# Benchtop coverslipper for stained slides

**Who and why**
- Hospital pathology laboratories glue a glass coverslip onto every stained slide. By hand this is slow, exposes staff to xylene and leaves bubbles.
- They need a benchtop machine that takes loads of stained slides, doses the mountant, lays the coverslips and hands the loads back.
- A premium product: a patient's slide can't be replaced, so reliability comes before price.

**Work**
- At least 400 slides an hour, all day
- At least 50 slides between visits by staff
- At least 350 coverslips per filling
- Up to 200 microlitres of mountant per slide

**Must accept**
- ISO 8037 slides: 74.5 to 76.5 long, 24.7 to 26.3 wide, up to 1.2 mm thick
- ISO 8255 coverslips No. 1 (0.13 to 0.17 mm), 24 wide, 40 to 60 long
- Mountant in xylene, from 100 ml bottles with a GL45 neck
- The laboratory's 60 mm exhaust hose
- 100 to 240 V through an IEC 60320 C14 inlet, 160 W at most

**Room**
- At most 400 wide, 550 deep with the hose connection, and 530 mm high
- Can be opened and filled under a shelf 900 mm above the bench
- At most 25 kg

**Safety and care**
- A full mountant bottle that breaks must not leak into the machine
- Drips and splinters collect in parts that lift out for washing without tools
- No driven part moves under an open cover
- To pass IEC 61010-1

**Volume**
- 200 machines a year

The designer's answer:

## What 400 slides an hour and wet glass ask for

400 an hour leaves 9 s per slide. In that time a slide leaves its load, gets mountant and a coverslip, and goes back. The loads are tiny: a slide weighs 5 g, a coverslip 0.5 g, a full basket about 0.25 kg. Accuracy and solvent decide the design, not strength. Two coverslips of 0.13 mm must never pass where one of 0.17 may.

## A basket that sinks past the work

Slides lie in baskets of 30, at 3.2 mm pitch. A basket enters at the top, sinks one slot per cycle, drops onto a pan below the deck and is pushed out to the left. A carrier draws each slide 100 mm back under the needle and returns it. The same stroke brings out a coverslip, which an arm carries 55 mm left onto the slide.

| Choice | Taken | Alternative, and why it loses |
|---|---|---|
| Lie of the slides | Front to back; a basket takes 39.4 mm of width | Across: 80.2 mm each. From a central shaft, two waiting baskets reach 2.5 × 80.2 = 200 mm, all of half the allowed width, with no side panel yet |
| Lowering | Worm wheel in a rack on the basket | Platform: must return 48 × 3.2 = 154 mm empty, so no second basket can wait on the first |
| Way out | Down and left | Back up: about 30 turns at 0.5 s, 15 s lost per load, and the second basket is in the way |
| Taking a coverslip | Stepped plate shears off the lowest | Suction from the top: the head must follow a 60 mm stack, and two glasses can cling together |
| Arm drive | Crank, stopping at its dead centres | Belt: one motor step is 0.6° on a 19.1 mm radius, 0.2 mm. At a dead centre it is 0.002 mm |

The 8 mm deck separates wet from dry. Motors hang below it or behind an upright partition. A gutter, 6 wide and 3.5 deep, runs round the wet area and drains into the pan. The shafts of basket step and pump come up inside it. Bearings alone would let a spill through, and xylene can catch fire among the drives, so a lip seal of FKM is pressed into the deck round each.

## One coverslip, never two

The slip plate has a 0.12 mm step that pushes the lowest coverslip under a gate 0.21 mm above the plate. A 0.17 mm coverslip clears it by 0.04. A 0.13 mm one riding on the step stands 0.25 high and is held back by 0.04. Such margins can't survive a chain of screwed parts. So plate and both guides stand on one ground support, and the plate floats on shoulder screws. All four are stainless 420, because glass edges wear soft metal.

Two suction cups, 25 mm apart, lift the coverslip. A sponge pad between them stands 0.1 mm proud, so the middle meets the mountant first; whether bubbles stay is to be tested. A spring and the head's weight press down with at most about 3.6 N. The eccentric only lifts, so a thicker slide can't be pressed harder than that.

## Mountant and solvent

A 4 mm plunger with 20 mm stroke gives π/4 × 16 × 20 = 251 microlitres. A relief valve opens at 6 bar if the needle is blocked. While the cups lay a coverslip, the needle, 55 mm to their left, dips into solvent. The bottle stands in a cup of 58 bore and 75 depth, which holds 198 ml. If the bottle shatters and neck and cap fall in, 100 ml of mountant, 58 ml of glass and 32 ml of cap make 190 ml; a cup 52 deep holds 137 ml and would run over by 53 ml. The cup's wall is 2 thick and stands 1.5 clear of the basket sensor; a wall of 3 would leave only 0.5.

## Seven equal drives

Each turning axis has a NEMA 17 stepper, a 3:1 toothed belt and an 8 mm shaft in two ball bearings. We count on 0.39 N m running and 0.5 N m at stall, which pulls the belt with 0.5 / 0.0191 = 26 N.

| Axis | Needed | Available |
|---|---|---|
| Basket step | two baskets, 5 N × 0.2 × 29 mm, and about 0.01 N m for the shaft seal, = 0.04 N m | 0.39 N m |
| Carrier | stack 2.8 N × 0.4 on two faces plus carriage 5.5 N × 0.2, about 3.3 N | 0.39 / 0.0191 = 20 N |
| Transfer | 3 N × 27.5 mm = 0.08 N m | 0.39 N m |
| Lift | weight and spring, 7 N × 10 mm = 0.07 N m | 0.39 N m |
| Pump | 7.5 N at 6 bar plus seal, 13 N × 10 mm, and about 0.01 N m for the shaft seal, = 0.14 N m | 0.39 N m |
| Vacuum | 22 N at 0.7 bar plus seal, 26 N × 10 mm = 0.26 N m | 0.39 N m |
| Expeller | two baskets sliding, 5 N × 0.2 = 1 N | 20 N |

The vacuum drive needs the most torque; its crank's 26 N on a 25 mm overhang bend the shaft with 13 MPa. The worm's lead angle is 1°, so it holds the baskets without power. The eighth axis, the grip finger, has a solenoid: 0.03 N m on a 16 mm lever gives 1.9 N at the slide's edge.

## Pieces at 200 a year

Few pieces pay for a tool, so most are cut from plate, bar or sheet.

| Pieces | Material | Process and what it asks |
|---|---|---|
| Deck, partition | aluminium 6061-T6 | milled from tooling plate; pockets from few sides |
| Bearing blocks, carriages, head | aluminium 6061-T6 | milled; bores in line reamed in one set-up |
| Slip plate, support, guides | stainless 420 | milled or sawn, hardened, ground; gate faces ground together |
| Motor plates | steel DC01 | laser-cut, bent, zinc-plated |
| Shaft walls | stainless 304 | laser-cut, bent |
| Sides, niche, duct | aluminium 5052-H32 | laser-cut, bent |
| Transport wheel, bottle holder | acetal | turned |
| Pan, waste tray | acetal | milled in one piece, so they hold solvent |
| Baskets | PA12 | sintered: flared slots would lock a plain mould's core |
| Front housing | PBT-GF30 | moulded along the keypad's normal, without slides; screw holes in its ribs drilled |
| Hood | acrylic | formed hot, trimmed by router |

Bought are the motors, belts, bearings, shaft seals, rods, plain bushes, suction cups, needle, valves, hinges, fan and 24 V supply.

## Leads and hoses

Leads rise through one grommet in the deck to the controller behind the partition. The carrier's two leads hang in a loop between clips. PTFE hoses of 4 mm serve pump, needle and cups. The rear panel's leads have slack, and its earth leads come taut last. The fan draws air over the deck and through a duct that keeps vapour off the controller. How much xylene still reaches staff is to be measured.

## Assembly and service

Drive units are built on the bench. Base, supply, expeller and pan come first, then the fitted deck on its posts, then pump and bottle, and the covers last. The pump comes off with two hand knobs once its hoses are undone, and the solvent cup with a quarter turn. The bottle's cup unscrews by hand from a stud, which a lock nut holds in the deck.

## Check against the brief

| Target | Verdict |
|---|---|
| 400 slides/h | To be tested. Moves add up to 7.9 s at full dose and basket changes to 0.4 s: about 430/h. Stops to load and empty two baskets may take 60 × (9 − 8.3) = 42 s; refills come out of that too, and wear over whole days is to be tested |
| 50 slides between visits | Met: two stacked baskets, 60 |
| 350 coverslips | Met: 350 at 0.17 stand 59.5 mm high, within the guides' 69 mm lips |
| 200 microlitres | Met: 251 |
| Slides and coverslips | Sizes met: slots of 27.4 × 1.8 for 26.3 × 1.2 and a coverslip, at least 0.5 mm spare behind a 76.5 slide, guides set from 40 to 60. Stack weights for lengths other than 50 are still to be drawn; the 0.04 mm gate margin is to be tested |
| GL45 bottle, hose, C14 inlet | Met: 46 cap bore with an O-ring on the 45 neck, 60 spigot, C14 module |
| 100 to 240 V, 160 W | Supply to be ordered for that range; power to be measured |
| 400 × 550 × 530 | Met: 342 × 476 × 479, with the flap's finger tab; the hood's top is at 460 |
| 900 mm shelf | Met: the open hood reaches about 790 |
| 25 kg | Estimated at 20 to 22 kg with two full baskets; to be weighed |
| Broken bottle | Met: the cup's 198 ml take mountant, glass and cap, 100 + 58 + 32 = 190 ml. Only 25 mm of the bottle stand above the rim; the grip left on it is to be tried |
| Washing without tools | Met for pan, solvent cup and, once that cup is out, the tray; met for the bottle's cup, which unscrews by hand once the bottle is out. Held by a screw from under the deck, it could only be wiped in place |
| No motion under open covers | Missed at the basket opening. Hood switch cuts the drives, flap sensor pauses them; to be tested. The pusher, 0.5 / 0.018 = 28 N at most, stays within reach through the basket opening, which has no cover. The worm can press the sinking basket onto a hand there with about 0.5 / (0.029 × 0.118) = 146 N if friction is as low as 0.1. The opening needs a door whose switch stops the drives, with slots for the fan's air. Its hinges on the leaning side, the switch's place and a way for the switch's lead have to be worked out; the deck's grommet is full |
| IEC 61010-1 | Open: it needs the door first, then the tests |
| Cost | Not costed; a mould for 200 housings a year is hard to pay back, so its price has to be compared with that of cast housings first |

Weak spots that stay open:
- A finished basket falls 12 to 13 mm onto a foam-backed pan with its mountant still wet. Whether coverslips shift is to be tested; if they do, the pan needs a damper.
- The basket step's shaft seal runs on the transport wheel's acetal collar; how long it stays tight there is to be tested. If it wears too soon, the collar needs a steel sleeve.
- The gutter's front end drips onto the bevel of the pan's rim, so its drainage is to be tested; drips that miss would call for a spout on the deck.
- Liquid xylene crazes acrylic, so the hood must not be wiped with it. Splashes can reach it too: it needs a resistant coating.
- Positions are counted from one flag per drive; a lost step shows only at the next pass, where the controller must check the count and halt the run.

The model below still lacks the door. I won't release it without one.

design.py (build123d, millimetres) builds the pieces and their assembly, and ends with product, the parts list, where each made piece names the folder of its shop programs. Its other words: bodies: what moves as one, the first standing still; joins: how the copies of a body hold; joints: a tree, each at 0 in the pose drawn; stops: copies that meet at the end of a range; loops: pins that close a linkage; couples: gears, screws, belts and cables; followers: pushed along until they touch; springs: their two ends; cables: drawn only; order: each copy with the way it comes from, and how far; show: about six seconds of the product at work; along: threaded on before the wire is fixed; yearly: how many are made in a year; spec: the ratings, loads, sizes and flows of such a product; drives: what moves each axis; tools: tool points with their payload. Part 1 of 5:

FILE: design.py
"""CTM 6 glass coverslipper: covers, chassis and eight driven axes. Pairs of numbers in brackets are spans from face to face."""

import math
from contextlib import contextmanager
from functools import cache

from build123d import *


# ---- Covers
HALF_WIDTH = 171  # at the lower edge
SIDE_LEAN = 2.3  # degrees, each side inwards
SKIRT_Z = 13.5  # lower edge of the covers
FRONT_Y, REAR_Y, TOP_Z = -225, 223.5, 460  # REAR_Y: inner face of the rear panel
FRONT_BOW, FRONT_LEAN = 14, 11
SEAM_Y = -88  # between front housing and side panels
WALL = 4  # front housing and hood
SHEET, BEND_R = 1.5, 1.5  # sides and niche
GAP = 1  # between covers
EDGE_BREAK = 0.3  # brushed onto the cut edges of sides and rear panel that a hand meets
EDGE_R = 3
INSIDE_R = 1.5  # corners inside the front housing; a larger one would sink the outside over the ribs
NOSE_Y, NOSE_Z, NOSE_SLOPE = -101, 283, 15  # rear edge of the nose's top
SHELF_X, SHELF_Y = (-46, 153), -46  # the nose's top runs on under the hood
FACET_AT, FACET_TURN, FACET_LEAN = (9, -176, 264), 40, 8
STEP_X, STEP_LEAN = -55, 3.5  # step in the hood's lower edge
DESK_Y, DESK_Z, DESK_SLOPE = -109, 202, 44  # upper edge of the keypad's slope
LUG_AT, LUG_SIZE, LUG_TOE, LUG_SCREW = [(138, -184), (156, -122)], (12, 28, 26), 2, 24  # the screw's place is measured up the rib
RIB_EDGE, RIB_T, RIB_L, RIB_DRAFT = 7, 2.2, 130, 0.5  # four ribs run square to the keypad, as the mould opens, and lie on the lugs
CORNER_R, FLANGE_W = 8, 26  # side panels
SIDE_SCREW_X, SIDE_SCREW_YS, REAR_SCREW_ZS, REAR_SCREW_IN = 156, (-60, 180), (45, 230, 415), 19
WINDOW_Y, WINDOW_TOP = (-35, 105), 235  # basket output in the left side
NICHE_X, NICHE_Y, NICHE_Z, NICHE_LIP = 26.5, (-34.3, WINDOW_Y[1]), (61, 172), 8  # inner faces of the box behind the window, but in z from its underside
GRID_AT, GRID_RINGS, GRID_D = (-75, 385), 4, 6  # air for the controller
EXHAUST_AT, GUARD_RINGS, GUARD_SLOT = (100, 298), {17: 58, 26: 70}, 5  # the fan blows through two rings of slots, by radius and arc
FAN_SIDE, FAN_T, FAN_FLANGE, FAN_HOLES, FAN_BORE, FAN_HUB, FAN_STRUT, FAN_BLADES = 60, 25, 4, 50, 57, 31, 3, 7
VENT_SIDE, VENT_HOLES, SPIGOT_D, SPIGOT_L = 80, 68, 60, 22  # adapter for an exhaust hose
REAR_T, REAR_TOP = 4, 458  # the rear panel carries the hood and is its stop

# Keypad, in the plane of its slope
DESK = Plane((0, DESK_Y, DESK_Z), (1, 0, 0), (0, -math.sin(math.radians(DESK_SLOPE)), math.cos(math.radians(DESK_SLOPE))))
KEYPAD_CORNERS = [(-152, -21), (-149, -101), (-19, -115), (-62, -21)]
KEYPAD_RADII = [5, 7, 13, 8]
KEYPAD_SINK, KEYPAD_DRAFT = 4, 35  # depth of the foil's face
FOIL_T, SPACER_T, BOARD_T, SWITCH_ROOM, KEY_SWITCH_H = 0.15, 1.8, 1.6, 14, 1.6  # the switch with its solder
KEY_WALL, KEY_RIM, KEY_STEM, KEY_PLAY = 0.7, 1.3, 3, 0.15  # a key sinks by its play and the switch's 0.25, under 3 N
RECESS = KEYPAD_SINK + FOIL_T + SPACER_T + BOARD_T
KEY_PITCH, KEY_H = 24.5, 2
KEY_SIZE, SMALL_KEY_SIZE = (21, 16), (15, 10.5)
SMALL_KEYS = [(-136.5 + k * KEY_PITCH, -31) for k in range(3)]
UPPER_KEYS = [(-124.5 + k * KEY_PITCH, -47) for k in range(3)]
LOWER_KEYS = [(-124.5 + k * KEY_PITCH, -94.5) for k in range(4)]
KEYS = SMALL_KEYS + UPPER_KEYS + LOWER_KEYS
DISPLAY_AT, DISPLAY_VIEW = (-95, -71), (84, 16)
DISPLAY_BEZEL, DISPLAY_BOARD, DISPLAY_HOLES = (94, 27, 9), (116, 37), (108, 29)
DISPLAY_WINDOW, DISPLAY_POST_D = (89, 22), 7  # in spacer and board
PANEL_WELL_AT, PANEL_WELL = (-106, -40), (68, 30)  # room behind the panel board for its parts

# Hood, handle and flap
HOOD_R, HOOD_CENTRE, HOOD_BEND_R = 345, (237, 215), 45
HOOD_EDGE_R, HOOD_SKIRT = 8, 20
PIVOT_Y, PIVOT_Z = 211, 448
HINGE_BARREL, HINGE_SHAFT, KNURL = (10, 26), (6, 15), 0.04  # friction cartridges
HOOD_REAR_Y = PIVOT_Y + 2
EAR_X, EAR_R, EAR_SCREW_XS = (129, 153), TOP_Z - PIVOT_Z, (135, 147)  # the white ears at the rear corners
EAR_NOTCH_Y = PIVOT_Y - EAR_R - 2 * GAP
HOOD_LUG_X, HOOD_LUG_Y = (80, 128), 158.5
SKIRT_SCREW_YS, SKIRT_SINK = (167, 189), (7.5, 2)  # tie each lug to the hood's skirt, on washers in flat seats
SLOT_W, SLOT_Z, SLOT_Y, SLOT_R = 64, 322, 72, 6
BUFFER, BUFFER_Y = (15, 1), -97  # the white pad on the nose, on which the hood comes down
SCOOP_Z, SCOOP_LENGTH, SCOOP_HEIGHT, SCOOP_DEPTH, SCOOP_BLEND = 314, 160, 38, 8, 9
HANDLE_SPAN, HANDLE_D, HANDLE_BOW, HANDLE_SCREWS = 175, 10, 26, 169
FLAP_W, FLAP_T, FLAP_PROFILE = 57, 3, [(-76, 325), (-82, 371), (-31, 450), (70, 450)]
FLAP_CHEEK, FLAP_TAB_Y, FLAP_TAB_H, FLAP_NOTCH = 21, (12, 32), 29, (2, 49)
FLAP_PIVOT, FLAP_OPEN, FLAP_SCREW_AT = (-68, 340), 70, (14, 9)
FLAP_MAGNET, MAGNET_AT, FLAP_SENSOR_AT = (6, 3), (-16, 40), (32, 437)
HOOD_SWITCH_X, HOOD_SWITCH_FREE, HOOD_SWITCH_PRESS = -123, 7.5, 1.2  # the left lug presses it
TIE_D, HEEL, HINGE_BACK = 6, 11, 6  # tie rods of the basket shaft, on which the flap turns and stops
FOOT_SEAT, FOOT_POINTS = 4.2, [(x, y) for x in (-122, 122) for y in (-199, 195)]

# ---- Chassis
PLATE = 8
BASE_Z, BASE_X, BASE_Y = (15, 21), 165, (-218, 221)
DECK_Z, DECK_X, DECK_Y = (174, 182), 158, (-109, 220)
DECK = DECK_Z[1]
DECK_BAY, BAY_Y, DECK_OPENING = -81, (-31.5, 96), (-32, 72)  # two finished baskets stand free in the bay; they come down through the opening
GUTTER_W, GUTTER_DEPTH = 6, 3.5  # runs round all that is wet, and drains at both ends into the drop plate
GUTTER = [(-152, BAY_Y[0] + GUTTER_W), (-152, -103), (96, -103), (96, 181), (-21, 181), (-21, 152), (-31, 142), (-120, 142), (-120, BAY_Y[1] - GUTTER_W)]
POST_D, POST_THREAD, POST_POINTS = 16, 18, [(-50, -94), (148, -94), (-148, 130), (148, 130)]
PARTITION_Y, PARTITION_TOP = (150, 158), TOP_Z - HOOD_SKIRT - GAP - SHEET
PARTITION_WINDOW, PARTITION_SCREW_XS, PARTITION_TOP_X = (-26, 140, 246), (-135, -45, 149), 140
SLIP_PASSAGE = (76, 258)  # the window is higher up to here, for the longest coverslip on the raised cups
DUCT_T, DUCT_XS, DUCT_ZS, DUCT_Y = 2, (-28, 64, 156), (259, 336), (PARTITION_Y[1], REAR_Y - 0.5)  # inner faces of its walls and roofs, and its end
DUCT_TAB, DUCT_SCREWS, DUCT_HOLE, DUCT_NOTCH = (30, 15), [(-42, 228), (125, 350)], (210, 245), (131, 2)  # the notch clears the right side's flange
HARNESS_HOLE, LEAD_HOLES = (-90, 200), [(-138, 372), (-20, 420)]
LARGE_GROMMET, SMALL_GROMMET, GROMMET_LIP = (25, 19, 2, 31), (12, 8, 2, 15), 2  # hole, bore, web and flange
CLIP_D, CLIP_T, CLIP_SCREW, CARRIER_CLIP, PARTITION_CLIP = 5, 1.2, 10.5, (83, 113), (110, 256)  # both ends of the carrier's loop of leads
SUPPLY_AT, SUPPLY_SIZE, SUPPLY_HOLES = (-39, 162), (159, 97, 30), (117, 77)
TERMINAL_PITCH, TERMINAL_Y, TERMINAL_STEP, TERMINAL_H = 9.5, -12.25, 17, 17
INLET_AT, INLET_HOLES, REAR_EARTH_AT, SIDE_EARTH_Z, STUD_D = (95, 62), 40, (128, 70), 100, 4
EARTH_POINTS = {"inlet": (110, 140), "supply": (92, 140), "rear": (128, 160), "right": (145, 160), "left": (-145, 160)}  # a screw for each lead
TAG_T, TAG_D, TAG_REACH, LOCK_WASHER_T = 1.6, 4.2, 14, 0.9
CONTROLLER_AT, CONTROLLER_SIZE, CONTROLLER_HOLES, CONTROLLER_LIFT = (-88, 280), (112, 160), (102, 150), 10
AXES = ["pump", "expeller", "step", "carrier", "transfer", "lift", "vacuum"]
MOTOR_PLUGS = {name: (42, (k - 3) * 21.5) for k, name in enumerate(AXES)}
SENSOR_PLUGS = {name: (-49, (k - 4.5) * 13) for k, name in enumerate(["finger", *AXES, "suction", "basket"])}
OTHER_PLUGS = {"power": (-12, -70), "solenoid": (-32, -68), "panel": (-25, 68), "hood": (-2, 73), "flap": (-33, 52), "output": (-33, 39), "fan": (3, -16.5)}
PANEL_PLUGS = {"bus": (-129, -39), "display": (-106, -50)}

# ---- Glass, baskets and their shaft
SLIDE = (26, 76, 1)  # ISO 8037 slide
SLIP = (24, 50, 0.15)  # ISO 8255 coverslip No. 1
SLIDE_Y, WORK_Z = -8, 232  # front end and underside of the slide in work
SLOTS, SLOT_PITCH, FIRST_SLOT = 30, 3.2, 4.3
SLOT_SIZE, LEDGE_X = (27.4, 1.8), 10  # for slides 24.7 to 26.3 wide and up to 1.2 thick, with their coverslip
FLARE_L, FLARE_FLOOR, FLARE_ROOF, FLARE_SIDE = 3, 0.4, 0.3, 1  # where a slide comes back into each rail
STEPS = (-3, 45)  # turns of the wheel from where it takes a basket to where it lets it go
BASKET_X, BASKET_Y, BASKET_H = 19.7, (-12, 50), (SLOTS + 2) * SLOT_PITCH
BASKET_RAILS, TOOTH_H, TOOTH_T = [(-12, -3), (21, 29), (41, 50)], 2.2, 1.2
GRIP_Y, GRIP_WEB, GRIP_HEAD = BASKET_Y[0] - 16, 3, (8, 2)  # a spine for finger and thumb; its head carries the rack
BASKET_END, BASKET_CHAMFER = 3, (2.5, 5)  # the chamfer leads it in between the shaft's walls
GROOVE_X, GROOVE_Y = 15.5, (BASKET_RAILS[1][1], BASKET_RAILS[2][0])  # in the right flank only, so that a basket goes in one way round
SHAFT_X, SHAFT_T, SHAFT_FOOT_X, SHAFT_FOOT_YS = 20, 2, 31, (0, 38)  # basket shaft
SHAFT_Y, SHAFT_ARM_Z, SHAFT_ARM_Y = BASKET_Y, (290, 308), (-47, -32)  # the arms pass under the fingers, which follow the spine until it stands on the wheel
BASKET_GUIDE_T, BASKET_GUIDE_PLAY, BASKET_GUIDE_Z = 4, 0.15, (124, 439)  # keeps the basket level from the mouth to the drop plate
BASKET_GUIDE_TIP, BASKET_GUIDE_SCREW_ZS = (2, 24), (205, 300, 395)
RETAINER_Y, RETAINER_Z, RETAINER_HALF, RETAINER_RAMP = 69, (244, 410), 11, (12, 34)  # its ramp pushes proud slides home
SENSOR_AT, SENSOR_EAR, SENSOR_EYE, FULL_Z = (sum(BASKET_RAILS[1]) / 2, 262), 5, 7, 100
DROP_T, DROP_RIM, DROP_WALL, DROP_PLAY = 3, 8, 2, 0.5
TRACK_Y, TRACK_RIB, DROP_CORNER, DROP_LEAD_IN = (GRIP_Y - TOOTH_H - 1, BASKET_Y[1] + 1), (4, 2), 3.5, 1  # baskets slide between the rim and a rib under the slides' ends
DROP_PAD, DROP_PAD_XS = (15, 116, 5), (-148, 0)
NICHE_STANDOFFS = [(x, y) for x in (-125, -22) for y in (-20, 90)]

# ---- Drive unit, seven alike
BLOCK_SIZE, BLOCK_SCREW_Y = (28, 44, 35), 16.5
BEARING, BEARING_SEAT = (8, 22, 7), 21.98  # 608, pressed to a shoulder in an N7 seat
LOWER_BEARING, LOWER_SEAT = (8, 19, 6), 19.01  # 698: it passes that shoulder, and floats in an H7 bore
SHAFT_SEAL, WHEEL_SEAL = (8, 18, 5), (12, 18, 3)  # keep spills out of the two drives inside the deck's gutter; the second runs on the wheel's collar
PILOT, BEARING_LIP_D = 2, 18  # the upper bearing stands proud and centres the unit in its plate
SHAFT_D, COLLAR_D, SHAFT_FLAT, SHAFT_THREAD = 8, 11, 1, 10
SHAFT_OUT, LONG_SHAFT_OUT, HUB_Z = 20, 76, PLATE + 1
MOTOR_PLATE_T, TAB_X, BARRIER_HOLES, BARRIER_EAR = 2, -23, 19, 4
MOTOR_SIDE, MOTOR_L, MOTOR_HOLES, MOTOR_PILOT = 42.3, 34, 31, 22  # NEMA 17 face
BELT_PITCH, BELT_W, BELT_BACK, BELT_LAND, BELT_TOOTH = 2, 6, 0.38, 0.26, 0.7  # GT2
SMALL_TEETH, LARGE_TEETH, BELT_TEETH, CENTRES = 20, 60, 79, 36.75
PULLEY_L, PULLEY_HUB, PULLEY_END = 16, 7, -56.5
FLAG_D, FLAG_HUB, FLAG_T, FLAG_PLAY, FLAG_WASHER = 42, 20, 1, 0.1, (4.3, 12, 1)
SHAFT_END = PULLEY_END - FLAG_T + 0.1  # the flag sits on the shaft's flat, and a washer clamps it to the pulley
CRANK_T, CRANK_BOSS, THROW = 11, 1.5, 10
ROLLER = (3, 10, 4)  # 623
YOKE_GAP, YOKE_DEPTH, YOKE_W = HUB_Z + CRANK_T + 1 - PLATE, 7, ROLLER[1] + 0.06  # slotted sliders, from the plate's face
DRIVE_TORQUE, DRIVE_PEAK = 0.39, 0.5  # N m through 3:1 at the drivers' 0.72 A: running, and at stall, which the belt bears

# ---- Basket step
WHEEL_Y, WHEEL_D, WHEEL_Z, WHEEL_HUB, WHEEL_GROOVE = GRIP_Y - 30.5, 60, (183, 240), (28, 10), (1.8, 2.2)
WHEEL_LEAD_IN, WHEEL_COLLAR = 2.5, (12, WHEEL_Z[0] - DECK_Z[0] - PILOT)  # the collar stands on the bearing's inner ring, and sets the slides' height

# ---- Carrier
STROKE, OVERRUN = 100, 1
ROD_D, ROD_XS, ROD_Z = 8, (38, 76), 200
CARRIAGE_X, CARRIAGE_Y, CARRIAGE_Z = (29, 85), (58, 104), (190, 230)
CARRIAGE_TOWER = (32, 87, 210)  # left face, rear face and foot of the raised part
ROD_BLOCK_T, ROD_BLOCK_SCREWS = 9, 18
ROD_Y = (CARRIAGE_Y[0] - 1 - OVERRUN - ROD_BLOCK_T, CARRIAGE_Y[1] + 1 + STROKE + OVERRUN + ROD_BLOCK_T)
BELT_X, BELT_YS, CLAMP_Y, CLAMP_Z = 114, (38, 198), (60, 76), (190, 207)
CLAMP_SQUEEZE, RAIL_ROOM, FINGER_BORE = 0.3, 0.3, 4.05
BELT_Z = DECK_Z[0] + HUB_Z + PULLEY_HUB + (PULLEY_L - PULLEY_HUB) / 2
CARRIER_T, CARRIER_Y, CARRIER_RIGHT, JAW_X, JAW_BEVEL = 5, (73, 121), 90, (-20, -13.2), 2  # the bevel catches the narrowest slide when it lies askew in its slot
RELIEF_R = JAW_BEVEL + 0.5  # in the corner between jaw and stop, where both bevels run out
STOP_Y = SLIDE_Y + SLIDE[1] + 1.5  # the longest slide, 76.5, comes down in front of it
CARRIER_SCREWS, SLIP_PLATE_SCREWS = [(37, 82), (77, 82)], [(48, 65), (60, 65)]
NEEDLE_NOTCH, CUP_NOTCH = 11, (10, 98)  # drips fall through the one into the tray; the cups come down in the other when the needle parks
RAMP_X, RAMP_H, RAMP_ANGLE = 24, 2.6, 30  # a coverslip that was not picked up rides up the plate's front edge
FINGER_AT, FINGER_T, FINGER_SWING, FINGER_GRIP = (25, 80), 3, 20, 11  # the narrowest slide is gripped at 16.5 degrees
FINGER_TIP, FINGER_LINK, FINGER_TAIL, LINK_PIN = 17, 16, 34, (1.5, 12)
PAD_D, PAD_T, PAD_BORE, PAD_HUB = 12, 3, 5.05, (5, 6.5, 1.5)  # the hub's stem, and its foot
SOLENOID_SIZE, SOLENOID_AXIS, SOLENOID_HOLES, SOLENOID_T, SOLENOID_CORE = (40, 17, 19), 10.4, [(-10, 0), (10, 0)], 1.5, 7.5
EYE_PULLED_IN, EYE_CLIP, SOLENOID_RESERVE, SOLENOID_SINK = 28.3, 3.3, 0.5, 0.5  # its screws are sunk until they reach 1.5 into the frame
RAIL_W, RAIL_Y, RAIL_POST_YS, STANDOFF_L = 18, (88, 205), (164, 198), 40
TRAY_W, TRAY_Y, TRAY_H, TRAY_WALL, TRAY_SINK = 44, (74, 146), 14, 2, 1

# ---- Coverslip feed
TRANSFER, LAY_X = 55, -0.8  # coverslips are laid on the middle of the narrowest slide
SLIP_X, SLIP_Y = LAY_X + TRANSFER, -6  # middle and front end of the stack
SLIP_PLATE_Y, SLIP_STEP, SLIP_STEP_Y = (-110, 72), 0.12, SLIP_Y - 1.5  # at home the stack drops in behind the step
SLIP_FLOAT, SLIP_SCREW, SLIP_SCREW_PLAY = 0.15, (4, 2, 6, 1), 0.1  # the plate lies on its support alone, and floats on two shoulders under flat heads
STEP_RELIEF = (1, 0.2)  # a groove for the grinding wheel's corner keeps the step square
STACK_H, WEIGHT_T = 45, 10
SLIP_PLAY, SLIP_LENGTHS, GATE = 0.3, (40, 60), 0.21  # the gate clears a coverslip of 0.17 by 0.04, and holds back one of 0.13 on the step by as much
MAGAZINE_T, MAGAZINE_Y, MAGAZINE_FOOT = 10, (-16, 64), (46, 231)  # the foot's rear edge and top
SLIP_GUIDE_H, SLIP_GUIDE_T, SLIP_GUIDE_LIP, SLIP_GUIDE_SCREWS = 80, 6, (2, 10), 50
SLIP_GUIDE_LEAD_IN, GATE_LAND = 3, 2
MAGAZINE_SCREW_YS, MAGAZINE_LEAD_IN, MAGAZINE_CUT = (-8, 34), 8, (5, 27, 238)  # stack and weight are held through the cut and the open side
SUPPORT_H, SUPPORT_REAR, SUPPORT_SCREW_YS, SUPPORT_SCREW_Z = 12, 56, (0, 36), 5

# ---- Transfer arm and head
LAY_Y, NEEDLE_Y, CUP_PITCH = SLIP_STEP_Y + 23 + STROKE, 80, 25  # both cups meet the shortest coverslip
ARM_W, ARM_Y, ARM_Z = 46, (102, PARTITION_Y[0] - YOKE_GAP), (312, 364)
ARM_ROD_Y, ARM_ROD_ZS, ARM_BLOCK_T, ARM_BLOCK_SCREWS = 122, (322, 354), 10, 20
ARM_X, TRANSFER_Z, LIFT_Z = LAY_X + TRANSFER / 2, 324, 386
CRANK_STOP = (20.5, 12.7)  # two screw heads stop the crank 8 degrees past its dead centres, with its roller still in the slot
LIFT_POST_D, LIFT_POST_L, LIFT_POST_Y, LIFT_POST_PITCH, LIFT_BAR_T = 6, 130, 110, 30, 10
CUP_L, CUP_PRESS = 8.5, 0.3
CUP_Z = WORK_Z + SLIDE[2] + SLIP[2] - CUP_PRESS + 2 * THROW
HOLDER_W, HOLDER_Y, HOLDER_H, HOLDER_SCREW_Y, CHANNEL_Z = 20, (92, 139), 20, 97, 7.5
HEAD_T, HEAD_GROOVE, NEEDLE_L, PAD_W, PAD_PROUD = 12, 2, 43, 10, 0.1
HEAD_Z = CUP_Z + CUP_L + HOLDER_H - HEAD_GROOVE
SPRING_D, SPRING_WIRE, SPRING_COILS, SPRING_FREE = 8.5, 0.6, 14, 46

# ---- Pump, vacuum and liquids
PUMP_AT, VACUUM_AT = (-125, -68), (-100, 400)
PISTON_D, PISTON_PLAY, PISTON_Y, PISTON_TAIL = 20, 0.08, THROW / 2, 10
PISTON_Z = YOKE_GAP + PISTON_D / 2
CRANK_ROOM = (33, YOKE_GAP + YOKE_DEPTH)
PUMP_X, PUMP_Y, PUMP_H, LID_T = (-24, 38), 27, 42, 2
PUMP_KNOBS, LID_SCREWS = [(-16, -19), (26, 21)], [(-18, 21), (30, -20)]
CROSSHEAD_NOSE, PLUNGER_D, PLUNGER_L, PLUNGER_SEAT = 24, 4, 40, 12  # 4 x 20 gives 250 microlitres a stroke
YOKE_LEAD_IN = 2.5  # the pump goes on with its crosshead pushed right in, 1 from where the roller stands at home
CYLINDER_D, CYLINDER_L, CYLINDER_SCREWS, INLET_PORT, PORT_FLAT = 34, 36, 26, 26, 14
VACUUM_X, VACUUM_Y, VACUUM_H, VACUUM_NOSE, VACUUM_SEAL = (-24, 48), (-22, 24), 38, 34, 30
VACUUM_SCREWS, VACUUM_PORT, VACUUM_END = [(-17, -16), (28, -14)], 53, 62
VACUUM_CAP_SEAT, VACUUM_CAP_SCREWS = (25.2, 1.5), (25, 20)
PISTON_GROOVE = (16.4, 2.6)  # squeezes its O-ring by 10%
CAP_GROOVE, CAP_RING_Z, CAP_CORD, CAP_PLAY = (50.6, 4.4), -12, 3.5, 1  # 20% of a soft, thick cord takes up the glass neck's scatter, and pulls off with about 35 N
BOTTLE_AT, BOTTLE_D, BOTTLE_H, NECK_D, CAP_SIZE = (-66, 24), 56, 100, 45, (56, 28)
BUND_STEM, BUND_DEPTH, BUND_WALL, CAP_HOLES = (26, 18), 75, 2, 10  # the holder takes the mountant, all the bottle's glass and its cap, and stands clear of the baskets' bay
BUND_NUT = (10.5, 6.7)  # room in its stem for the stud's lock nut
RELIEF_L, RELIEF_AT, RELIEF_PORTS, RELIEF_BAR = 15, 8, (17, 32), 6  # reach of its delivery and of its return
CHECK_BAR = 0.03  # the check valves shut in any position, and the bottle can't siphon out through the needle
STATION_AT, STATION_D, STATION_H, STATION_SCREWS = (LAY_X - TRANSFER, NEEDLE_Y), 22, 50, 42
SEAL_SEAT, PORT_DEPTH, HOLDER_FLOOR, STATION_FLOOR, COVER_FUNNEL = (6.5, 2), 7, 4, 26, 7
BAYONET, BAYONET_PLAY = (30, 8, 3), 0.2  # over the lugs, their width and height
STATION_RING, STATION_RING_SEAT = (8, 1.5), 1.1  # an O-ring under the cup presses the lugs to their roof
STATION_RING_POCKET = 10.5  # grips the ring by its outside, so that it stays in the lifted cup

# ---- Expeller
EXPELLER_AT, EXPELLER_Z, EXPEL = (52, -4), (90, 98), 104
EXPELLER_X, EXPELLER_Y, EXPELLER_POSTS = (NICHE_X + SHEET + 0.5, 135), (-30, 49), [(38, 40), (124, 40), (124, -20)]
MODULE, PINION_TEETH, PINION_T, BACKLASH = 1, 36, 6, 0.1
RACK_X, RACK_W, RACK_H, RACK_STOP_X = (25, 164), 12, 8, 160
GUIDE_X, GUIDE_Y, GUIDE_H, GUIDE_SCREWS = (26, 73), (6, 33), 14, [(46, 29), (67, 29), (32, 9.5)]
STOP_CHANNEL = (6.5, 3.5)  # for the head of the rack's stop screw, which meets its end
PUSHER_T, PUSHER_SIZE = 4, (58, 37)


# ---- Helpers
X, Y, Z = Vector(1, 0, 0), Vector(0, 1, 0), Vector(0, 0, 1)
UP, DOWN = (Align.CENTER, Align.CENTER, Align.MIN), (Align.CENTER, Align.CENTER, Align.MAX)
CLEARANCE = {2: 2.4, 3: 3.4, 4: 4.5, 5: 5.5}
CLINCH = {3: (4.2, 6.3, 1.5), 4: (5.4, 7.9, 2)}  # hole, head and height of a clinch nut
LEAD_IN = 0.4


def sin(degrees):
    return math.sin(math.radians(degrees))


def cos(degrees):
    return math.cos(math.radians(degrees))


def tan(degrees):
    return math.tan(math.radians(degrees))


def mid(span):
    return (span[0] + span[1]) / 2


def size(span):
    return span[1] - span[0]


def about(middle, width):
    return middle - width / 2, middle + width / 2


def grid(middle, pitches):
    return [(x, y) for x in about(middle[0], pitches[0]) for y in about(middle[1], pitches[1])]


def level(points, z):
    return [(x, y, z) for x, y in points]


def block(xs, ys, zs):
    """A box between the given faces."""
    return Solid.make_box(abs(size(xs)), abs(size(ys)), abs(size(zs)), Plane((min(xs), min(ys), min(zs))))


def holes(d, depth, into, points, mouth=0):
    """Drills the part in hand from each point; mouth is the diameter of a 90 degree countersink or lead-in."""
    for point in points:
        face = Plane(point, z_dir=into)
        add(Solid.make_cylinder(d / 2, depth, face), mode=Mode.SUBTRACT)
        if mouth:
            add(Solid.make_cone(mouth / 2, d / 2, (mouth - d) / 2, face), mode=Mode.SUBTRACT)


def sunk_holes(thread, depth, into, points):
    """Holes for ISO 10642 countersunk screws."""
    holes(CLEARANCE[thread], depth, into, points, mouth=2.24 * thread)


def turned(profile):
    """Adds a profile of (diameter, z) corners, revolved about z, to the part in hand."""
    outline = Wire.make_polygon([(d / 2, 0, z) for d, z in profile])
    revolve(Face(outline), Axis.Z)


def outline(corners, radii=0, grow=0):
    """A polygon with rounded corners."""
    with BuildSketch(mode=Mode.PRIVATE) as shape:
        with BuildLine():
            Polyline(*corners, close=True)
        make_face()
        for corner, radius in zip(corners, radii if isinstance(radii, list) else [radii] * len(corners)):
            if radius:
                fillet(shape.vertices().sort_by_distance((*corner, 0))[0], radius)
        if grow:
            offset(amount=grow)
    return shape.sketch


def slab(plane, shape, thickness, mode=Mode.ADD):
    """Extrudes a sketch from a plane along its normal."""
    extrude(plane * shape, amount=thickness, dir=plane.z_dir, mode=mode)


def bend(plane, start, end, angle, radius=BEND_R, thickness=SHEET):
    """Bends the sheet on a plane along start to end, upwards if positive. The flange lies to the left, on the plane returned."""
    a, b, normal = plane.from_local_coords(start), plane.from_local_coords(end), plane.z_dir
    along = (b - a).normalized()
    reach = thickness + radius if angle > 0 else -radius
    section = Face(Wire.make_polygon([a, b, b + normal * thickness, a + normal * thickness]))
    revolve(section, Axis(a + normal * reach, along * math.copysign(1, angle)), abs(angle))
    bent = normal * cos(angle) - normal.cross(along) * sin(angle)
    return Plane(a + (normal - bent) * reach, along, bent)


def flange(plane, start, end, angle, length, radius=BEND_R, thickness=SHEET, corner=3):
    """A bend and a plain flange with so much flat length."""
    width, beyond = math.dist(start, end), bend(plane, start, end, angle, radius, thickness)
    slab(beyond, outline([(0, 0), (width, 0), (width, length), (0, length)], [0, 0, corner, corner]), thickness)


def setback(angle, radius=BEND_R, thickness=SHEET):
    """From a bend's outer corner back to where it begins."""
    return (radius + thickness) * tan(angle / 2)


def behind(plane, inset=0):
    """All that lies behind a plane, as a large block."""
    return Solid.make_box(1600, 1600, 800, Plane(plane.from_local_coords((-800, -800, -800 - inset)), plane.x_dir, plane.z_dir))


def half_width(z):
    return HALF_WIDTH - (z - SKIRT_Z) * tan(SIDE_LEAN)


def side_plane(side):
    return Plane((side * HALF_WIDTH, 0, SKIRT_Z), (0, side, 0), (side * cos(SIDE_LEAN), 0, sin(SIDE_LEAN)))


def hood_y(z, inset=0):
    """The hood's curved front at height z."""
    return HOOD_CENTRE[0] - math.sqrt((HOOD_R - inset) ** 2 - (z - HOOD_CENTRE[1]) ** 2)


# ---- Sizes that follow from others
HANDLE_SEAT = Plane((0, hood_y(SCOOP_Z), SCOOP_Z), X, (0, hood_y(SCOOP_Z) - HOOD_CENTRE[0], SCOOP_Z - HOOD_CENTRE[1]))
HANDLE_R = (HANDLE_SPAN**2 / 4 + HANDLE_BOW**2) / (2 * HANDLE_BOW)
HANDLE_WAY = Vector(0, -HANDLE_SEAT.y_dir.Y, -HANDLE_SEAT.z_dir.Y)  # the bow stands out level
HOOD_EDGE_Z = NOSE_Z + BUFFER[1]
HOOD_STOP = (REAR_Y - PIVOT_Y, REAR_TOP - PIVOT_Z)  # the open hood leans on the rear panel
HOOD_OPEN = round(math.degrees(math.atan2(*HOOD_STOP) + math.acos(EAR_R / math.hypot(*HOOD_STOP))), 1)
FLAP_FOOT_WAY = (Vector(0, *FLAP_PROFILE[1]) - Vector(0, *FLAP_PROFILE[0])).normalized()
FLAP_HINGE = Plane((0, *FLAP_PIVOT), -X, FLAP_FOOT_WAY.cross(X))  # y up the flap's foot, z inwards
FLAP_FACE = FLAP_HINGE.to_local_coords(Vector(0, *FLAP_PROFILE[0]))
FLAP_STOP = Vector(0, *FLAP_PIVOT) + (FLAP_HINGE.z_dir * (HINGE_BACK + TIE_D / 2) - FLAP_HINGE.y_dir * HEEL).rotate(Axis.X, FLAP_OPEN)
FLAP_SCREWS = [(side * FLAP_SCREW_AT[0], FLAP_SCREW_AT[1], FLAP_FACE.Z) for side in (-1, 1)]
SENSOR_SCREWS = [(y, z) for middle, z in (SENSOR_AT, FLAP_SENSOR_AT) for y in about(middle, BARRIER_HOLES)]
SKIRT_SCREWS = {side: [(side * (half_width(PIVOT_Z) - SKIRT_SINK[1]), y, PIVOT_Z) for y in SKIRT_SCREW_YS] for side in (1, -1)}
VENT_SCREWS, FAN_SCREWS = grid(EXHAUST_AT, (VENT_HOLES, VENT_HOLES)), grid(EXHAUST_AT, (FAN_HOLES, FAN_HOLES))
LUG_POINTS = [(side * x, y) for side in (1, -1) for x, y in LUG_AT]
RIB_TIP = Plane((0, LUG_SIZE[1] / 2, LUG_TOE), X, DESK.z_dir)  # on a lug: z up the rib, y through it
RIB_OUT = DESK.y_dir.rotate(Axis.X, -RIB_DRAFT)
RIB_SCREW = RIB_TIP.from_local_coords((0, RIB_T + LUG_SCREW * tan(RIB_DRAFT), LUG_SCREW))
RIB_SCREWS = [RIB_SCREW + Vector(p) for p in level(LUG_POINTS, BASE_Z[1])]
REAR_SCREWS = [(half_width(z) - REAR_SCREW_IN, z) for z in REAR_SCREW_ZS]
SIDE_EARTH_AT = (half_width(SIDE_EARTH_Z) - REAR_SCREW_IN, SIDE_EARTH_Z)
OUTER_Y = REAR_Y + REAR_T
SPIGOT_Y = (OUTER_Y, OUTER_Y + SHEET + SPIGOT_L)
DISPLAY_DEPTH = RECESS + 1 + DISPLAY_BEZEL[2]

# Each drive unit: the back of the plate that it hangs on (z out along its shaft, x towards its motor), and where its crank points
DRIVES = {
    "step": (Plane((0, WHEEL_Y, DECK_Z[0]), X, Z), 0),
    "carrier": (Plane((BELT_X, BELT_YS[1], DECK_Z[0]), -X, Z), 0),
    "pump": (Plane((*PUMP_AT, DECK_Z[0]), X, Z), 0),
    "expeller": (Plane((*EXPELLER_AT, EXPELLER_Z[0]), X, Z), 0),
    "transfer": (Plane((ARM_X, PARTITION_Y[1], TRANSFER_Z), -Z, -Y), 90),
    "lift": (Plane((ARM_X, PARTITION_Y[1], LIFT_Z), X, -Y), 90),
    "vacuum": (Plane((VACUUM_AT[0], PARTITION_Y[1], VACUUM_AT[1]), X, -Y), -90),
}
SOCKET_TURN = {"transfer": -90}  # this motor's socket looks sideways, over the vapour duct
PUMP = Plane((*PUMP_AT, DECK), X, Z)
VACUUM = Plane((VACUUM_AT[0], PARTITION_Y[0], VACUUM_AT[1]), -Z, -Y)
CONTROLLER = Plane((CONTROLLER_AT[0], PARTITION_Y[1] + CONTROLLER_LIFT, CONTROLLER_AT[1]), -X, Y)
INLET = Plane((INLET_AT[0], OUTER_Y, INLET_AT[1]), -X, Y)
COLLAR_Z = (1 + LOWER_BEARING[2] - BLOCK_SIZE[2], PILOT - BEARING[2])
FLAG_Z = PULLEY_END - FLAG_T / 2
LARGE_R = LARGE_TEETH * BELT_PITCH / (2 * math.pi)
CARRIER_TURN = math.degrees(1 / LARGE_R)  # degrees of its pulley for each millimetre
BELT_FACES = (BELT_X - LARGE_R - BELT_BACK, BELT_X - LARGE_R + BELT_LAND + BELT_TOOTH)  # back and tooth tips of the carrier belt's near run
CLAMP_SCREWS = [(y, CLAMP_Z[1] - 4) for y in about(mid(CLAMP_Y), 8)]
ROD_BLOCK_YS = (ROD_Y[0] + ROD_BLOCK_T / 2, ROD_Y[1] - ROD_BLOCK_T / 2)
ARM_BLOCK_XS = about(ARM_X, TRANSFER + ARM_W + 2 + 2 * OVERRUN + ARM_BLOCK_T)
LIFT_BAR_Z = LIFT_Z + THROW + ROLLER[1] / 2
LIFT_POSTS = [(x, LIFT_POST_Y) for x in about(0, LIFT_POST_PITCH)]
SPRING_L = ARM_Z[0] - 1 - HEAD_Z - HEAD_T
SLIP_Z, SLIP_SEAT_Z = WORK_Z + SLIDE[2], CARRIAGE_Z[1] - SLIP_FLOAT
POCKET_X, POCKET_Y = about(SLIP_X, SLIP[0] + 2 * SLIP_PLAY), (SLIP_Y - SLIP_PLAY, SLIP_Y + SLIP[1] + SLIP_PLAY)
SLIP_GUIDE_X = about(SLIP_X, size(POCKET_X) + 2 * SLIP_GUIDE_LIP[0])
MAGAZINE_X, MAGAZINE_TOP = (SLIP_GUIDE_X[1], SLIP_GUIDE_X[1] + MAGAZINE_T), SLIP_Z + SLIP_GUIDE_H + MAGAZINE_LEAD_IN
GATE_H = SLIP_Z + GATE - CARRIAGE_Z[1]  # over the support, on which both the slip plate and the guides' feet lie
TIP_ANGLE = math.degrees(math.asin((FINGER_AT[0] - SLIDE[0] / 2 - PAD_D / 2) / FINGER_TIP)) - FINGER_GRIP
TIP = (-FINGER_TIP * sin(TIP_ANGLE), -FINGER_TIP * cos(TIP_ANGLE))
LINK, TAIL = [(-r * sin(FINGER_SWING / 2), r * cos(FINGER_SWING / 2)) for r in (FINGER_LINK, FINGER_TAIL)]
FINGER_W, FINGER_Z = 6, CARRIAGE_Z[1] - 0.1 - FINGER_T
FINGER_STOP = (FINGER_AT[0] + TAIL[0] - FINGER_W / 2 - 1, FINGER_AT[1] + TAIL[1])
PLUNGER_EYE = EYE_PULLED_IN + SOLENOID_RESERVE - 2 * LINK[0]
SOLENOID = Plane((FINGER_AT[0] + LINK[0] + PLUNGER_EYE, FINGER_AT[1] + LINK[1], CARRIAGE_Z[1]), -X, -Z)
SWITCH_FREE, SWITCH_PRESS, SWITCH_HOLES = 5.9, 0.6, 6.5
SWITCH = Plane((FINGER_AT[0] - TAIL[0] + FINGER_W / 2 + SWITCH_FREE - SWITCH_PRESS, FINGER_AT[1] + TAIL[1] - 1.5, CARRIAGE_Z[1]), -Y, -Z)
HOOD_SWITCH = Plane((HOOD_SWITCH_X, PARTITION_Y[1], 2 * PIVOT_Z - TOP_Z + WALL + HOOD_SWITCH_PRESS - HOOD_SWITCH_FREE), -X, Y)
HOOD_SWITCH_SCREWS = [HOOD_SWITCH.from_local_coords((x, 0, 0)) for x in about(0, SWITCH_HOLES)]
CLIPS = {"carrier": Plane((*CARRIER_CLIP, CARRIAGE_Z[1]), -Y, -Z), "frame": Plane((PARTITION_CLIP[0], PARTITION_Y[1], PARTITION_CLIP[1]), Z, Y)}
CLIP_POINTS = {body: seat.from_local_coords((CLIP_SCREW, 0, 0)) for body, seat in CLIPS.items()}
NICHE_FLOOR = NICHE_Z[0] + SHEET
NICHE_MOUTH = SHEET + 0.3 - half_width(NICHE_FLOOR + NICHE_LIP)  # outer face of the lip
DROP_X, DROP_Y = (NICHE_MOUTH + SHEET + DROP_PLAY, NICHE_X - DROP_PLAY), about(mid(NICHE_Y), size(NICHE_Y) - 2 * DROP_PLAY)
PAN_X, PAN_Y = about(mid(DROP_X), size(DROP_X) - 2 * DROP_WALL), (TRACK_Y[0], DROP_Y[1] - DROP_WALL)
DROP_Z = NICHE_FLOOR + DROP_PAD[2] + DROP_T
OUTPUT_END = -PAN_X[0] - BASKET_X
BASKET_GUIDE_X = SHAFT_X - BASKET_GUIDE_T
BASKET_GUIDE_SCREWS = [(SHAFT_X + SHAFT_T, mid(GROOVE_Y), z) for z in BASKET_GUIDE_SCREW_ZS]
RACK_Y = EXPELLER_AT[1] + MODULE * PINION_TEETH / 2 - MODULE + RACK_W / 2
PUSHER_GAP = RACK_X[0] - PUSHER_T - BASKET_X
CHANNEL_END = RACK_STOP_X - EXPEL - OVERRUN - 2.75
FULL_X = PUSHER_GAP - EXPEL - 2 * BASKET_X  # the spine of the outer one of two finished baskets
FULL_SCREWS = [(x, FULL_Z) for x in about(FULL_X, BARRIER_HOLES)]


# ---- Covers
@cache
def housing_block(inset):
    """The front housing as a full body with sharp edges; with an inset, the room inside it."""
    nose = Plane((0, NOSE_Y, NOSE_Z), X, (0, -sin(NOSE_SLOPE), cos(NOSE_SLOPE)))
    facet = Plane(FACET_AT, z_dir=(-cos(FACET_TURN) * cos(FACET_LEAN), -sin(FACET_TURN) * cos(FACET_LEAN), sin(FACET_LEAN)))
    step = Plane((STEP_X, 0, DESK_Z), -Y, (-cos(STEP_LEAN), 0, sin(STEP_LEAN)))
    front_y = FRONT_Y + inset / cos(FRONT_LEAN)
    with BuildPart(mode=Mode.PRIVATE) as plan:
        with BuildSketch(Plane.XY.offset(SKIRT_Z)):
            with BuildLine():
                bow = ThreePointArc((-HALF_WIDTH - 1, front_y + FRONT_BOW), (0, front_y), (HALF_WIDTH + 1, front_y + FRONT_BOW))
                Polyline(bow @ 1, (HALF_WIDTH + 1, 0), (-HALF_WIDTH - 1, 0), bow @ 0)
            make_face()
        extrude(amount=NOSE_Z + 20, dir=(0, sin(FRONT_LEAN), cos(FRONT_LEAN)))
    tapered = plan.part & behind(side_plane(1), inset) & behind(side_plane(-1), inset)
    with BuildPart(mode=Mode.PRIVATE) as body:
        add(tapered & behind(DESK, inset) & behind(Plane.XY.offset(DESK_Z), inset))
        add(tapered & behind(nose, inset) & behind(Plane.XY.offset(NOSE_Z), inset) & behind(facet, inset) & behind(step, inset))
    return body.part


def front_corners(edges):
    """Those that lie ahead of the hood and above the lower rim."""
    return [e for e in edges if e.bounding_box().max.Z > SKIRT_Z + 1 and e.bounding_box().min.Y < DESK_Y - 15]


@cache
def housing_form():
    """The housing's outside, with its edges rounded."""
    with BuildPart(mode=Mode.PRIVATE) as body:
        add(housing_block(0))
        fillet(front_corners(body.edges()), EDGE_R)
    return body.part


@cache
def keypad_recess(grow=0):
    """The dish that holds the keypad: sloping walls, then a seat for foil, spacer and board."""
    with BuildPart(mode=Mode.PRIVATE) as recess:
        rim = outline(KEYPAD_CORNERS, KEYPAD_RADII, grow)
        extrude(DESK.offset(-KEYPAD_SINK) * rim, amount=KEYPAD_SINK + 1, dir=DESK.z_dir, taper=-KEYPAD_DRAFT)
        extrude(DESK.offset(-KEYPAD_SINK) * rim, amount=RECESS + grow - KEYPAD_SINK, dir=-DESK.z_dir, taper=2)
    return recess.part


def housing_rib(x, y):
    """Stands on the side wall, and runs from the lug at x, y up to the front wall."""
    tip = outline([(math.copysign(edge, x), t) for edge, t in ((abs(x) - RIB_EDGE, 0), (HALF_WIDTH, 0), (HALF_WIDTH, RIB_T), (abs(x) - RIB_EDGE, RIB_T))])
    with BuildPart(mode=Mode.PRIVATE) as rib:
        extrude(Pos(0, y, BASE_Z[1]) * (RIB_TIP * tip), amount=RIB_L, dir=DESK.z_dir, taper=-RIB_DRAFT)
        add(housing_form(), mode=Mode.INTERSECT)
    return rib.part


def housing_room():
    """The hollow of the housing, rounded where its walls meet each other, the ribs and the back of the keypad's dish."""
    with BuildPart(mode=Mode.PRIVATE) as room:
        add(housing_block(WALL))
        add([keypad_recess(WALL - 1), *[housing_rib(*point) for point in LUG_POINTS]], mode=Mode.SUBTRACT)
        on_walls = [e for e in room.edges() if housing_block(WALL).shell().distance_to(e @ 0.5) < 0.01]
        under_desk = [e for e in on_walls if SKIRT_Z + 1 < e.bounding_box().max.Z < DESK_Z and e.bounding_box().min.Y < SEAM_Y]
        fillet(under_desk + [e for e in front_corners(on_walls) if e not in under_desk], INSIDE_R)
    return room.part


@cache
def make_front_housing():
    with BuildPart() as housing:
        add(housing_form())
        add(housing_room(), mode=Mode.SUBTRACT)
        with BuildSketch(DESK.offset(-DISPLAY_DEPTH)):  # posts for the display
            with Locations(*grid(DISPLAY_AT, DISPLAY_HOLES)):
                Circle(DISPLAY_POST_D / 2)
        extrude(amount=DISPLAY_DEPTH - WALL + 1, taper=-1)
        add(keypad_recess(), mode=Mode.SUBTRACT)
        add(block((-200, 200), (SEAM_Y, 200), (0, TOP_Z)), mode=Mode.SUBTRACT)
        add(block((-HALF_WIDTH + 14, SHELF_X[0]), (NOSE_Y + 1, 0), (DECK, TOP_Z)), mode=Mode.SUBTRACT)  # room for the pump
        add(block(SHELF_X, (SEAM_Y, SHELF_Y), (NOSE_Z - WALL, NOSE_Z)))
        holes(CLEARANCE[4], 2 * RIB_T, -RIB_OUT, RIB_SCREWS)
        *under_recess, beside_recess = [DESK.from_local_coords(p) for p in level(grid(DISPLAY_AT, DISPLAY_HOLES), -DISPLAY_DEPTH)]
        holes(2.3, 8.6, DESK.z_dir, under_recess)
        add(Solid.make_cone(2.3 / 2, 2 / 2, DISPLAY_DEPTH - WALL + 1, Plane(beside_recess, z_dir=DESK.z_dir)), mode=Mode.SUBTRACT)  # cored up to the wall
        with BuildSketch(DESK.offset(1 - RECESS)):
            with Locations(DISPLAY_AT):
                RectangleRounded(DISPLAY_BEZEL[0] + 0.8, DISPLAY_BEZEL[1] + 0.8, 0.8)
            with Locations(PANEL_WELL_AT):
                RectangleRounded(*PANEL_WELL, 3)
        extrude(amount=-WALL - 1, mode=Mode.SUBTRACT)
    return housing.part


@cache
def make_housing_lug():
    """A wedge under one of the housing's ribs, which is screwed to it; it stands on the base with its own screw at the origin."""
    width, length, height = LUG_SIZE
    crest = length / 2 - (height - LUG_TOE) * tan(DESK_SLOPE + RIB_DRAFT)
    with BuildPart() as lug:
        slab(Plane.YZ.offset(-width / 2), outline([(-length / 2, 0), (length / 2, 0), (length / 2, LUG_TOE), (crest, height), (-length / 2, height)]), width)
        holes(4, 10, Z, [(0, 0, 0)])
        holes(4, 14, -RIB_OUT, [RIB_SCREW])
    return lug.part


@cache
def hood_form(inset, edge_r=0):
    """The hood as a full body; with an inset, the room inside it."""
    top, low = TOP_Z - inset, DESK_Z - 30
    with BuildPart(mode=Mode.PRIVATE) as body:
        with BuildSketch(Plane.YZ) as profile:
            with BuildLine():
                front = ThreePointArc(*[(hood_y(z, inset), z) for z in (low, NOSE_Z, top)])
                Polyline(front @ 1, (REAR_Y + 30, top), (REAR_Y + 30, low), front @ 0)
            make_face()
            fillet(profile.vertices().group_by(Axis.Y)[-1].sort_by(Axis.X)[0], HOOD_BEND_R - inset)
        extrude(amount=HALF_WIDTH + 20, both=True)
        if edge_r:
            for side in (1, -1):
                add(behind(side_plane(side), inset), mode=Mode.INTERSECT)
            fillet([e for e in body.edges() if abs(e.center().X) > 100 and e.center().Z > low + 1 and e.center().Y < REAR_Y + 29], edge_r)
    return body.part


def scoop(grow):
    """The lens-shaped dent behind the handle: the rim of a ring."""
    tube = (SCOOP_HEIGHT**2 / 4 + SCOOP_DEPTH**2) / (2 * SCOOP_DEPTH)
    ring = (SCOOP_LENGTH**2 / 4 + SCOOP_DEPTH**2) / (2 * SCOOP_DEPTH) - tube
    centre = HANDLE_SEAT.from_local_coords((0, 0, ring + tube - SCOOP_DEPTH))
    return Solid.make_torus(ring, tube + grow, Plane(centre, HANDLE_SEAT.z_dir, HANDLE_SEAT.y_dir))


@cache
def scooped_form(inset):
    """The hood's form with the scoop, whose rim is blended."""
    with BuildPart(mode=Mode.PRIVATE) as body:
        add(hood_form(inset, HOOD_EDGE_R - inset))
        add(scoop(inset), mode=Mode.SUBTRACT)
        fillet(body.edges(Select.LAST).filter_by(GeomType.BSPLINE), SCOOP_BLEND - inset)
    return body.part

@cache
def make_hood():
    with BuildPart() as hood:
        add(scooped_form(0))
        add(scooped_form(WALL), mode=Mode.SUBTRACT)
        add(hood_form(HOOD_SKIRT), mode=Mode.SUBTRACT)
        add(block((-200, 200), (FRONT_Y, HOOD_REAR_Y), (DESK_Z, TOP_Z + 1)), mode=Mode.INTERSECT)
        step_x = STEP_X - GAP
        notch = [(step_x, DESK_Z), (200, DESK_Z), (200, HOOD_EDGE_Z), (step_x + (NOSE_Z - DESK_Z) * tan(STEP_LEAN), HOOD_EDGE_Z)]
        slab(Plane.XZ, outline(notch, [0, 0, 0, 4]), 200, Mode.SUBTRACT)  # over the nose
        slot = outline([(x, z) for x, z in ((-SLOT_W / 2, SLOT_Z), (SLOT_W / 2, SLOT_Z), (SLOT_W / 2, 500), (-SLOT_W / 2, 500))], SLOT_R)
        slot_plan = outline([(-SLOT_W / 2, FRONT_Y), (SLOT_W / 2, FRONT_Y), (SLOT_W / 2, SLOT_Y), (-SLOT_W / 2, SLOT_Y)], 3)
        slab(Plane.XZ, slot, 200, Mode.SUBTRACT)
        slab(Plane.XY.offset(SLOT_Z + 50), slot_plan, 200, Mode.SUBTRACT)
        for side in (1, -1):  # round the ears
            corners = [(side * (EAR_X[0] - GAP), EAR_NOTCH_Y), (side * 200, EAR_NOTCH_Y), (side * 200, REAR_Y), (side * (EAR_X[0] - GAP), REAR_Y)]
            slab(Plane.XY.offset(DESK_Z), outline(corners, [3, 0, 0, 0]), TOP_Z, Mode.SUBTRACT)
        holes(CLEARANCE[3], WALL + 2, -HANDLE_SEAT.z_dir, [HANDLE_SEAT.from_local_coords((x, 0, 1)) for x in about(0, HANDLE_SCREWS)])
        for side, points in SKIRT_SCREWS.items():
            holes(CLEARANCE[3], WALL, -X * side, points)
            holes(SKIRT_SINK[0], WALL, X * side, points)
    return hood.part


@cache
def make_handle():
    """A bowed rod; its ends are cut off flat on z = 0, where it sits on the hood."""
    with BuildPart() as handle:
        add(Solid.make_torus(HANDLE_R, HANDLE_D / 2, Plane(HANDLE_WAY * (HANDLE_BOW - HANDLE_R), -HANDLE_WAY, X.cross(HANDLE_WAY))))
        split(bisect_by=Plane.XY)
        holes(3, 5.5, Z, [(x, 0, 0) for x in about(0, HANDLE_SCREWS)])
    return handle.part


@cache
def make_hood_lug():
    """Bonded under the hood and screwed to its skirt, on +x, which carries the hinge's moment; the pivot runs along x through the origin."""
    radius, front = TOP_Z - WALL - PIVOT_Z, HOOD_LUG_Y - PIVOT_Y
    inner, end, corner = HOOD_LUG_X[0], half_width(TOP_Z - HOOD_EDGE_R) - WALL / cos(SIDE_LEAN), HOOD_EDGE_R - WALL
    with BuildPart() as lug:
        with BuildSketch(Plane.YZ.offset(inner)):
            Circle(radius)
            Polygon((0, -radius), (0, radius), (front, radius), (front, -radius), align=None)
        extrude(amount=end - inner)
        add(block((HOOD_LUG_X[1], end), (EAR_NOTCH_Y - PIVOT_Y, radius), about(0, 2 * radius)), mode=Mode.SUBTRACT)  # round the ear
        chamfer(lug.edges().filter_by(Axis.Y).group_by(Axis.X)[-1], corner)
        holes(HINGE_BARREL[0], size(HOOD_LUG_X), X, [(inner, 0, 0)])
        holes(3, 10, -X, [(end, y - PIVOT_Y, 0) for y in SKIRT_SCREW_YS])
    return lug.part


@cache
def make_hood_ear():
    """Carries a pivot of the hood, which runs along x through the origin."""
    back, foot = REAR_Y - PIVOT_Y, TOP_Z - HOOD_SKIRT - GAP / 2 - PIVOT_Z
    with BuildPart() as ear:
        profile = outline([(-EAR_R, foot), (back, foot), (back, EAR_R), (-EAR_R, EAR_R)], [0, 0, 2, EAR_R])
        slab(Plane.YZ.offset(-size(EAR_X) / 2), profile, size(EAR_X))
        holes(HINGE_SHAFT[0], size(EAR_X), X, [(-size(EAR_X) / 2, 0, 0)])
        holes(4, 8.5, -Y, [(x - mid(EAR_X), back, 0) for x in EAR_SCREW_XS])
    return ear.part


def side_panel(step_z):
    """The right-hand panel, whose front edge meets the housing up to step_z and the hood above it."""
    face = Plane((HALF_WIDTH, 0, SKIRT_Z), -Y, -side_plane(1).z_dir)
    spot = lambda y, z: (-y, (z - SKIRT_Z) / cos(SIDE_LEAN))
    low, high = setback(90 + SIDE_LEAN), spot(0, PARTITION_TOP + SHEET)[1] - setback(90 - SIDE_LEAN)
    front, rear, top_z = -SEAM_Y - GAP / 2, CORNER_R - REAR_Y, SKIRT_Z + high * cos(SIDE_LEAN)
    with BuildPart(mode=Mode.PRIVATE) as panel:
        with BuildSketch(face):
            with BuildLine():
                curve = ThreePointArc(*[spot(hood_y(z, HOOD_SKIRT + GAP), z) for z in (step_z, (step_z + top_z) / 2, top_z)])
                Polyline(curve @ 1, (rear, high), (rear, low), (front, low), (front, (curve @ 0).Y), curve @ 0)
            make_face()
        extrude(amount=SHEET)
        flange(face, (front, low), (rear, low), 90 + SIDE_LEAN, FLANGE_W - 4)
        flange(face, (rear, low), (rear, high), 90, FLANGE_W - CORNER_R, CORNER_R - SHEET)
        flange(face, (rear, high), (-14, high), 90 - SIDE_LEAN, FLANGE_W - 8)
        holes(CLEARANCE[4], SHEET, Z, [(SIDE_SCREW_X, y, SKIRT_Z) for y in SIDE_SCREW_YS])
        holes(CLEARANCE[4], SHEET, Z, [(PARTITION_TOP_X, mid(PARTITION_Y), PARTITION_TOP)])
        holes(CLINCH[4][0], SHEET, -Y, [(x, REAR_Y, z) for x, z in REAR_SCREWS])
        holes(STUD_D, SHEET, -Y, [(SIDE_EARTH_AT[0], REAR_Y, SIDE_EARTH_AT[1])])
    return panel.part


def right_panel():
    return side_panel(NOSE_Z - GAP / 2)


def left_panel():
    with BuildPart(mode=Mode.PRIVATE) as side:
        add(mirror(side_panel(DESK_Z - GAP), Plane.YZ, mode=Mode.PRIVATE))
        face = side_plane(-1).offset(-SHEET)
        low, high = [(z - SKIRT_Z) / cos(SIDE_LEAN) for z in (NICHE_FLOOR, WINDOW_TOP)]
        slab(face, outline([(-WINDOW_Y[1], low), (-WINDOW_Y[0], low), (-WINDOW_Y[0], high), (-WINDOW_Y[1], high)], [2, 2, 8, 8]), SHEET, Mode.SUBTRACT)
    return side.part


def open_edges(side):
    """A side panel's cut edges along its front and round its window; the others lie under neighbouring pieces."""
    cuts = [face for face in side.faces() if face.area < SHEET * face.outer_wire().length / 2]
    edges = [e for face in cuts for e in face.edges() if abs(e.length - SHEET) > 0.01 and e.center().Y < PARTITION_Y[0] and BASE_Z[1] < e.center().Z < PARTITION_TOP - BEND_R - SHEET]
    return ShapeList(edges).sort_by(SortBy.LENGTH, reverse=True)


@cache
def make_right_side():
    with BuildPart() as side:
        add(right_panel())
        chamfer(open_edges(side), EDGE_BREAK)
    return side.part


@cache
def make_left_side():
    with BuildPart() as side:
        add(left_panel())
        chamfer(open_edges(side), EDGE_BREAK)
    return side.part


def rear_plate():
    step_z = PARTITION_TOP + SHEET + GAP / 2
    edge = [(half_width(SKIRT_Z) - CORNER_R, SKIRT_Z), (half_width(step_z) - CORNER_R, step_z), (EAR_X[1], step_z), (EAR_X[1], REAR_TOP)]
    with BuildPart(mode=Mode.PRIVATE) as panel:
        with BuildSketch(Plane.XZ.offset(-OUTER_Y)):
            add(outline(edge + [(-x, z) for x, z in edge[::-1]], [3, 0, 2, 2, 2, 2, 0, 3]))
            with Locations(*[(side * x, z) for side in (1, -1) for x, z in REAR_SCREWS + [(x, PIVOT_Z) for x in EAR_SCREW_XS]]):
                Circle(CLEARANCE[4] / 2, mode=Mode.SUBTRACT)
            with Locations(GRID_AT):
                for ring in range(1, GRID_RINGS + 1):
                    with PolarLocations(ring * 1.5 * GRID_D, 6 * ring):
                        Circle(GRID_D / 2, mode=Mode.SUBTRACT)
            with Locations(EXHAUST_AT):
                for radius, arc in GUARD_RINGS.items():
                    with PolarLocations(0, 4):
                        SlotArc(Edge.make_circle(radius, start_angle=-arc / 2, end_angle=arc / 2), GUARD_SLOT, mode=Mode.SUBTRACT)
            with Locations(*VENT_SCREWS):
                Circle(3 / 2, mode=Mode.SUBTRACT)
            with Locations((SUPPLY_AT[0], INLET_AT[1] + 15)):  # air for the supply
                with GridLocations(12, 0, 12, 1):
                    SlotOverall(50, 4, rotation=90, mode=Mode.SUBTRACT)
            with Locations(REAR_EARTH_AT):
                Circle(STUD_D / 2, mode=Mode.SUBTRACT)
            with Locations(INLET_AT):  # IEC 60320 C14 module
                RectangleRounded(27.5, 47.5, 1, mode=Mode.SUBTRACT)
                with GridLocations(INLET_HOLES, 0, 2, 1):
                    Circle(3 / 2, mode=Mode.SUBTRACT)
        extrude(amount=REAR_T)
        sunk_holes(4, REAR_T, -Y, [(x, OUTER_Y, z) for x, z in FAN_SCREWS])
    return panel.part


@cache
def make_rear_panel():
    with BuildPart() as panel:
        add(rear_plate())
        inside, *_, outside = panel.faces().sort_by(Axis.Y)
        chamfer([*inside.outer_wire().edges()] + [e for e in outside.edges() if not e.is_closed or math.isclose(e.radius, GRID_D / 2)], EDGE_BREAK)
    return panel.part


@cache
def make_vent_flange():
    with BuildPart() as plate:
        with BuildSketch():
            RectangleRounded(VENT_SIDE, VENT_SIDE, 8)
            Circle(SPIGOT_D / 2 + 0.1, mode=Mode.SUBTRACT)
            with GridLocations(VENT_HOLES, VENT_HOLES, 2, 2):
                Circle(CLEARANCE[3] / 2, mode=Mode.SUBTRACT)
        extrude(amount=SHEET)
    return plate.part


@cache
def make_vent_spigot():
    # TIG-welded in the flange
    with BuildPart() as spigot:
        Cylinder(SPIGOT_D / 2, size(SPIGOT_Y), align=UP)
        holes(SPIGOT_D - 2 * SHEET, size(SPIGOT_Y), Z, [(0, 0, 0)])
    return spigot.part
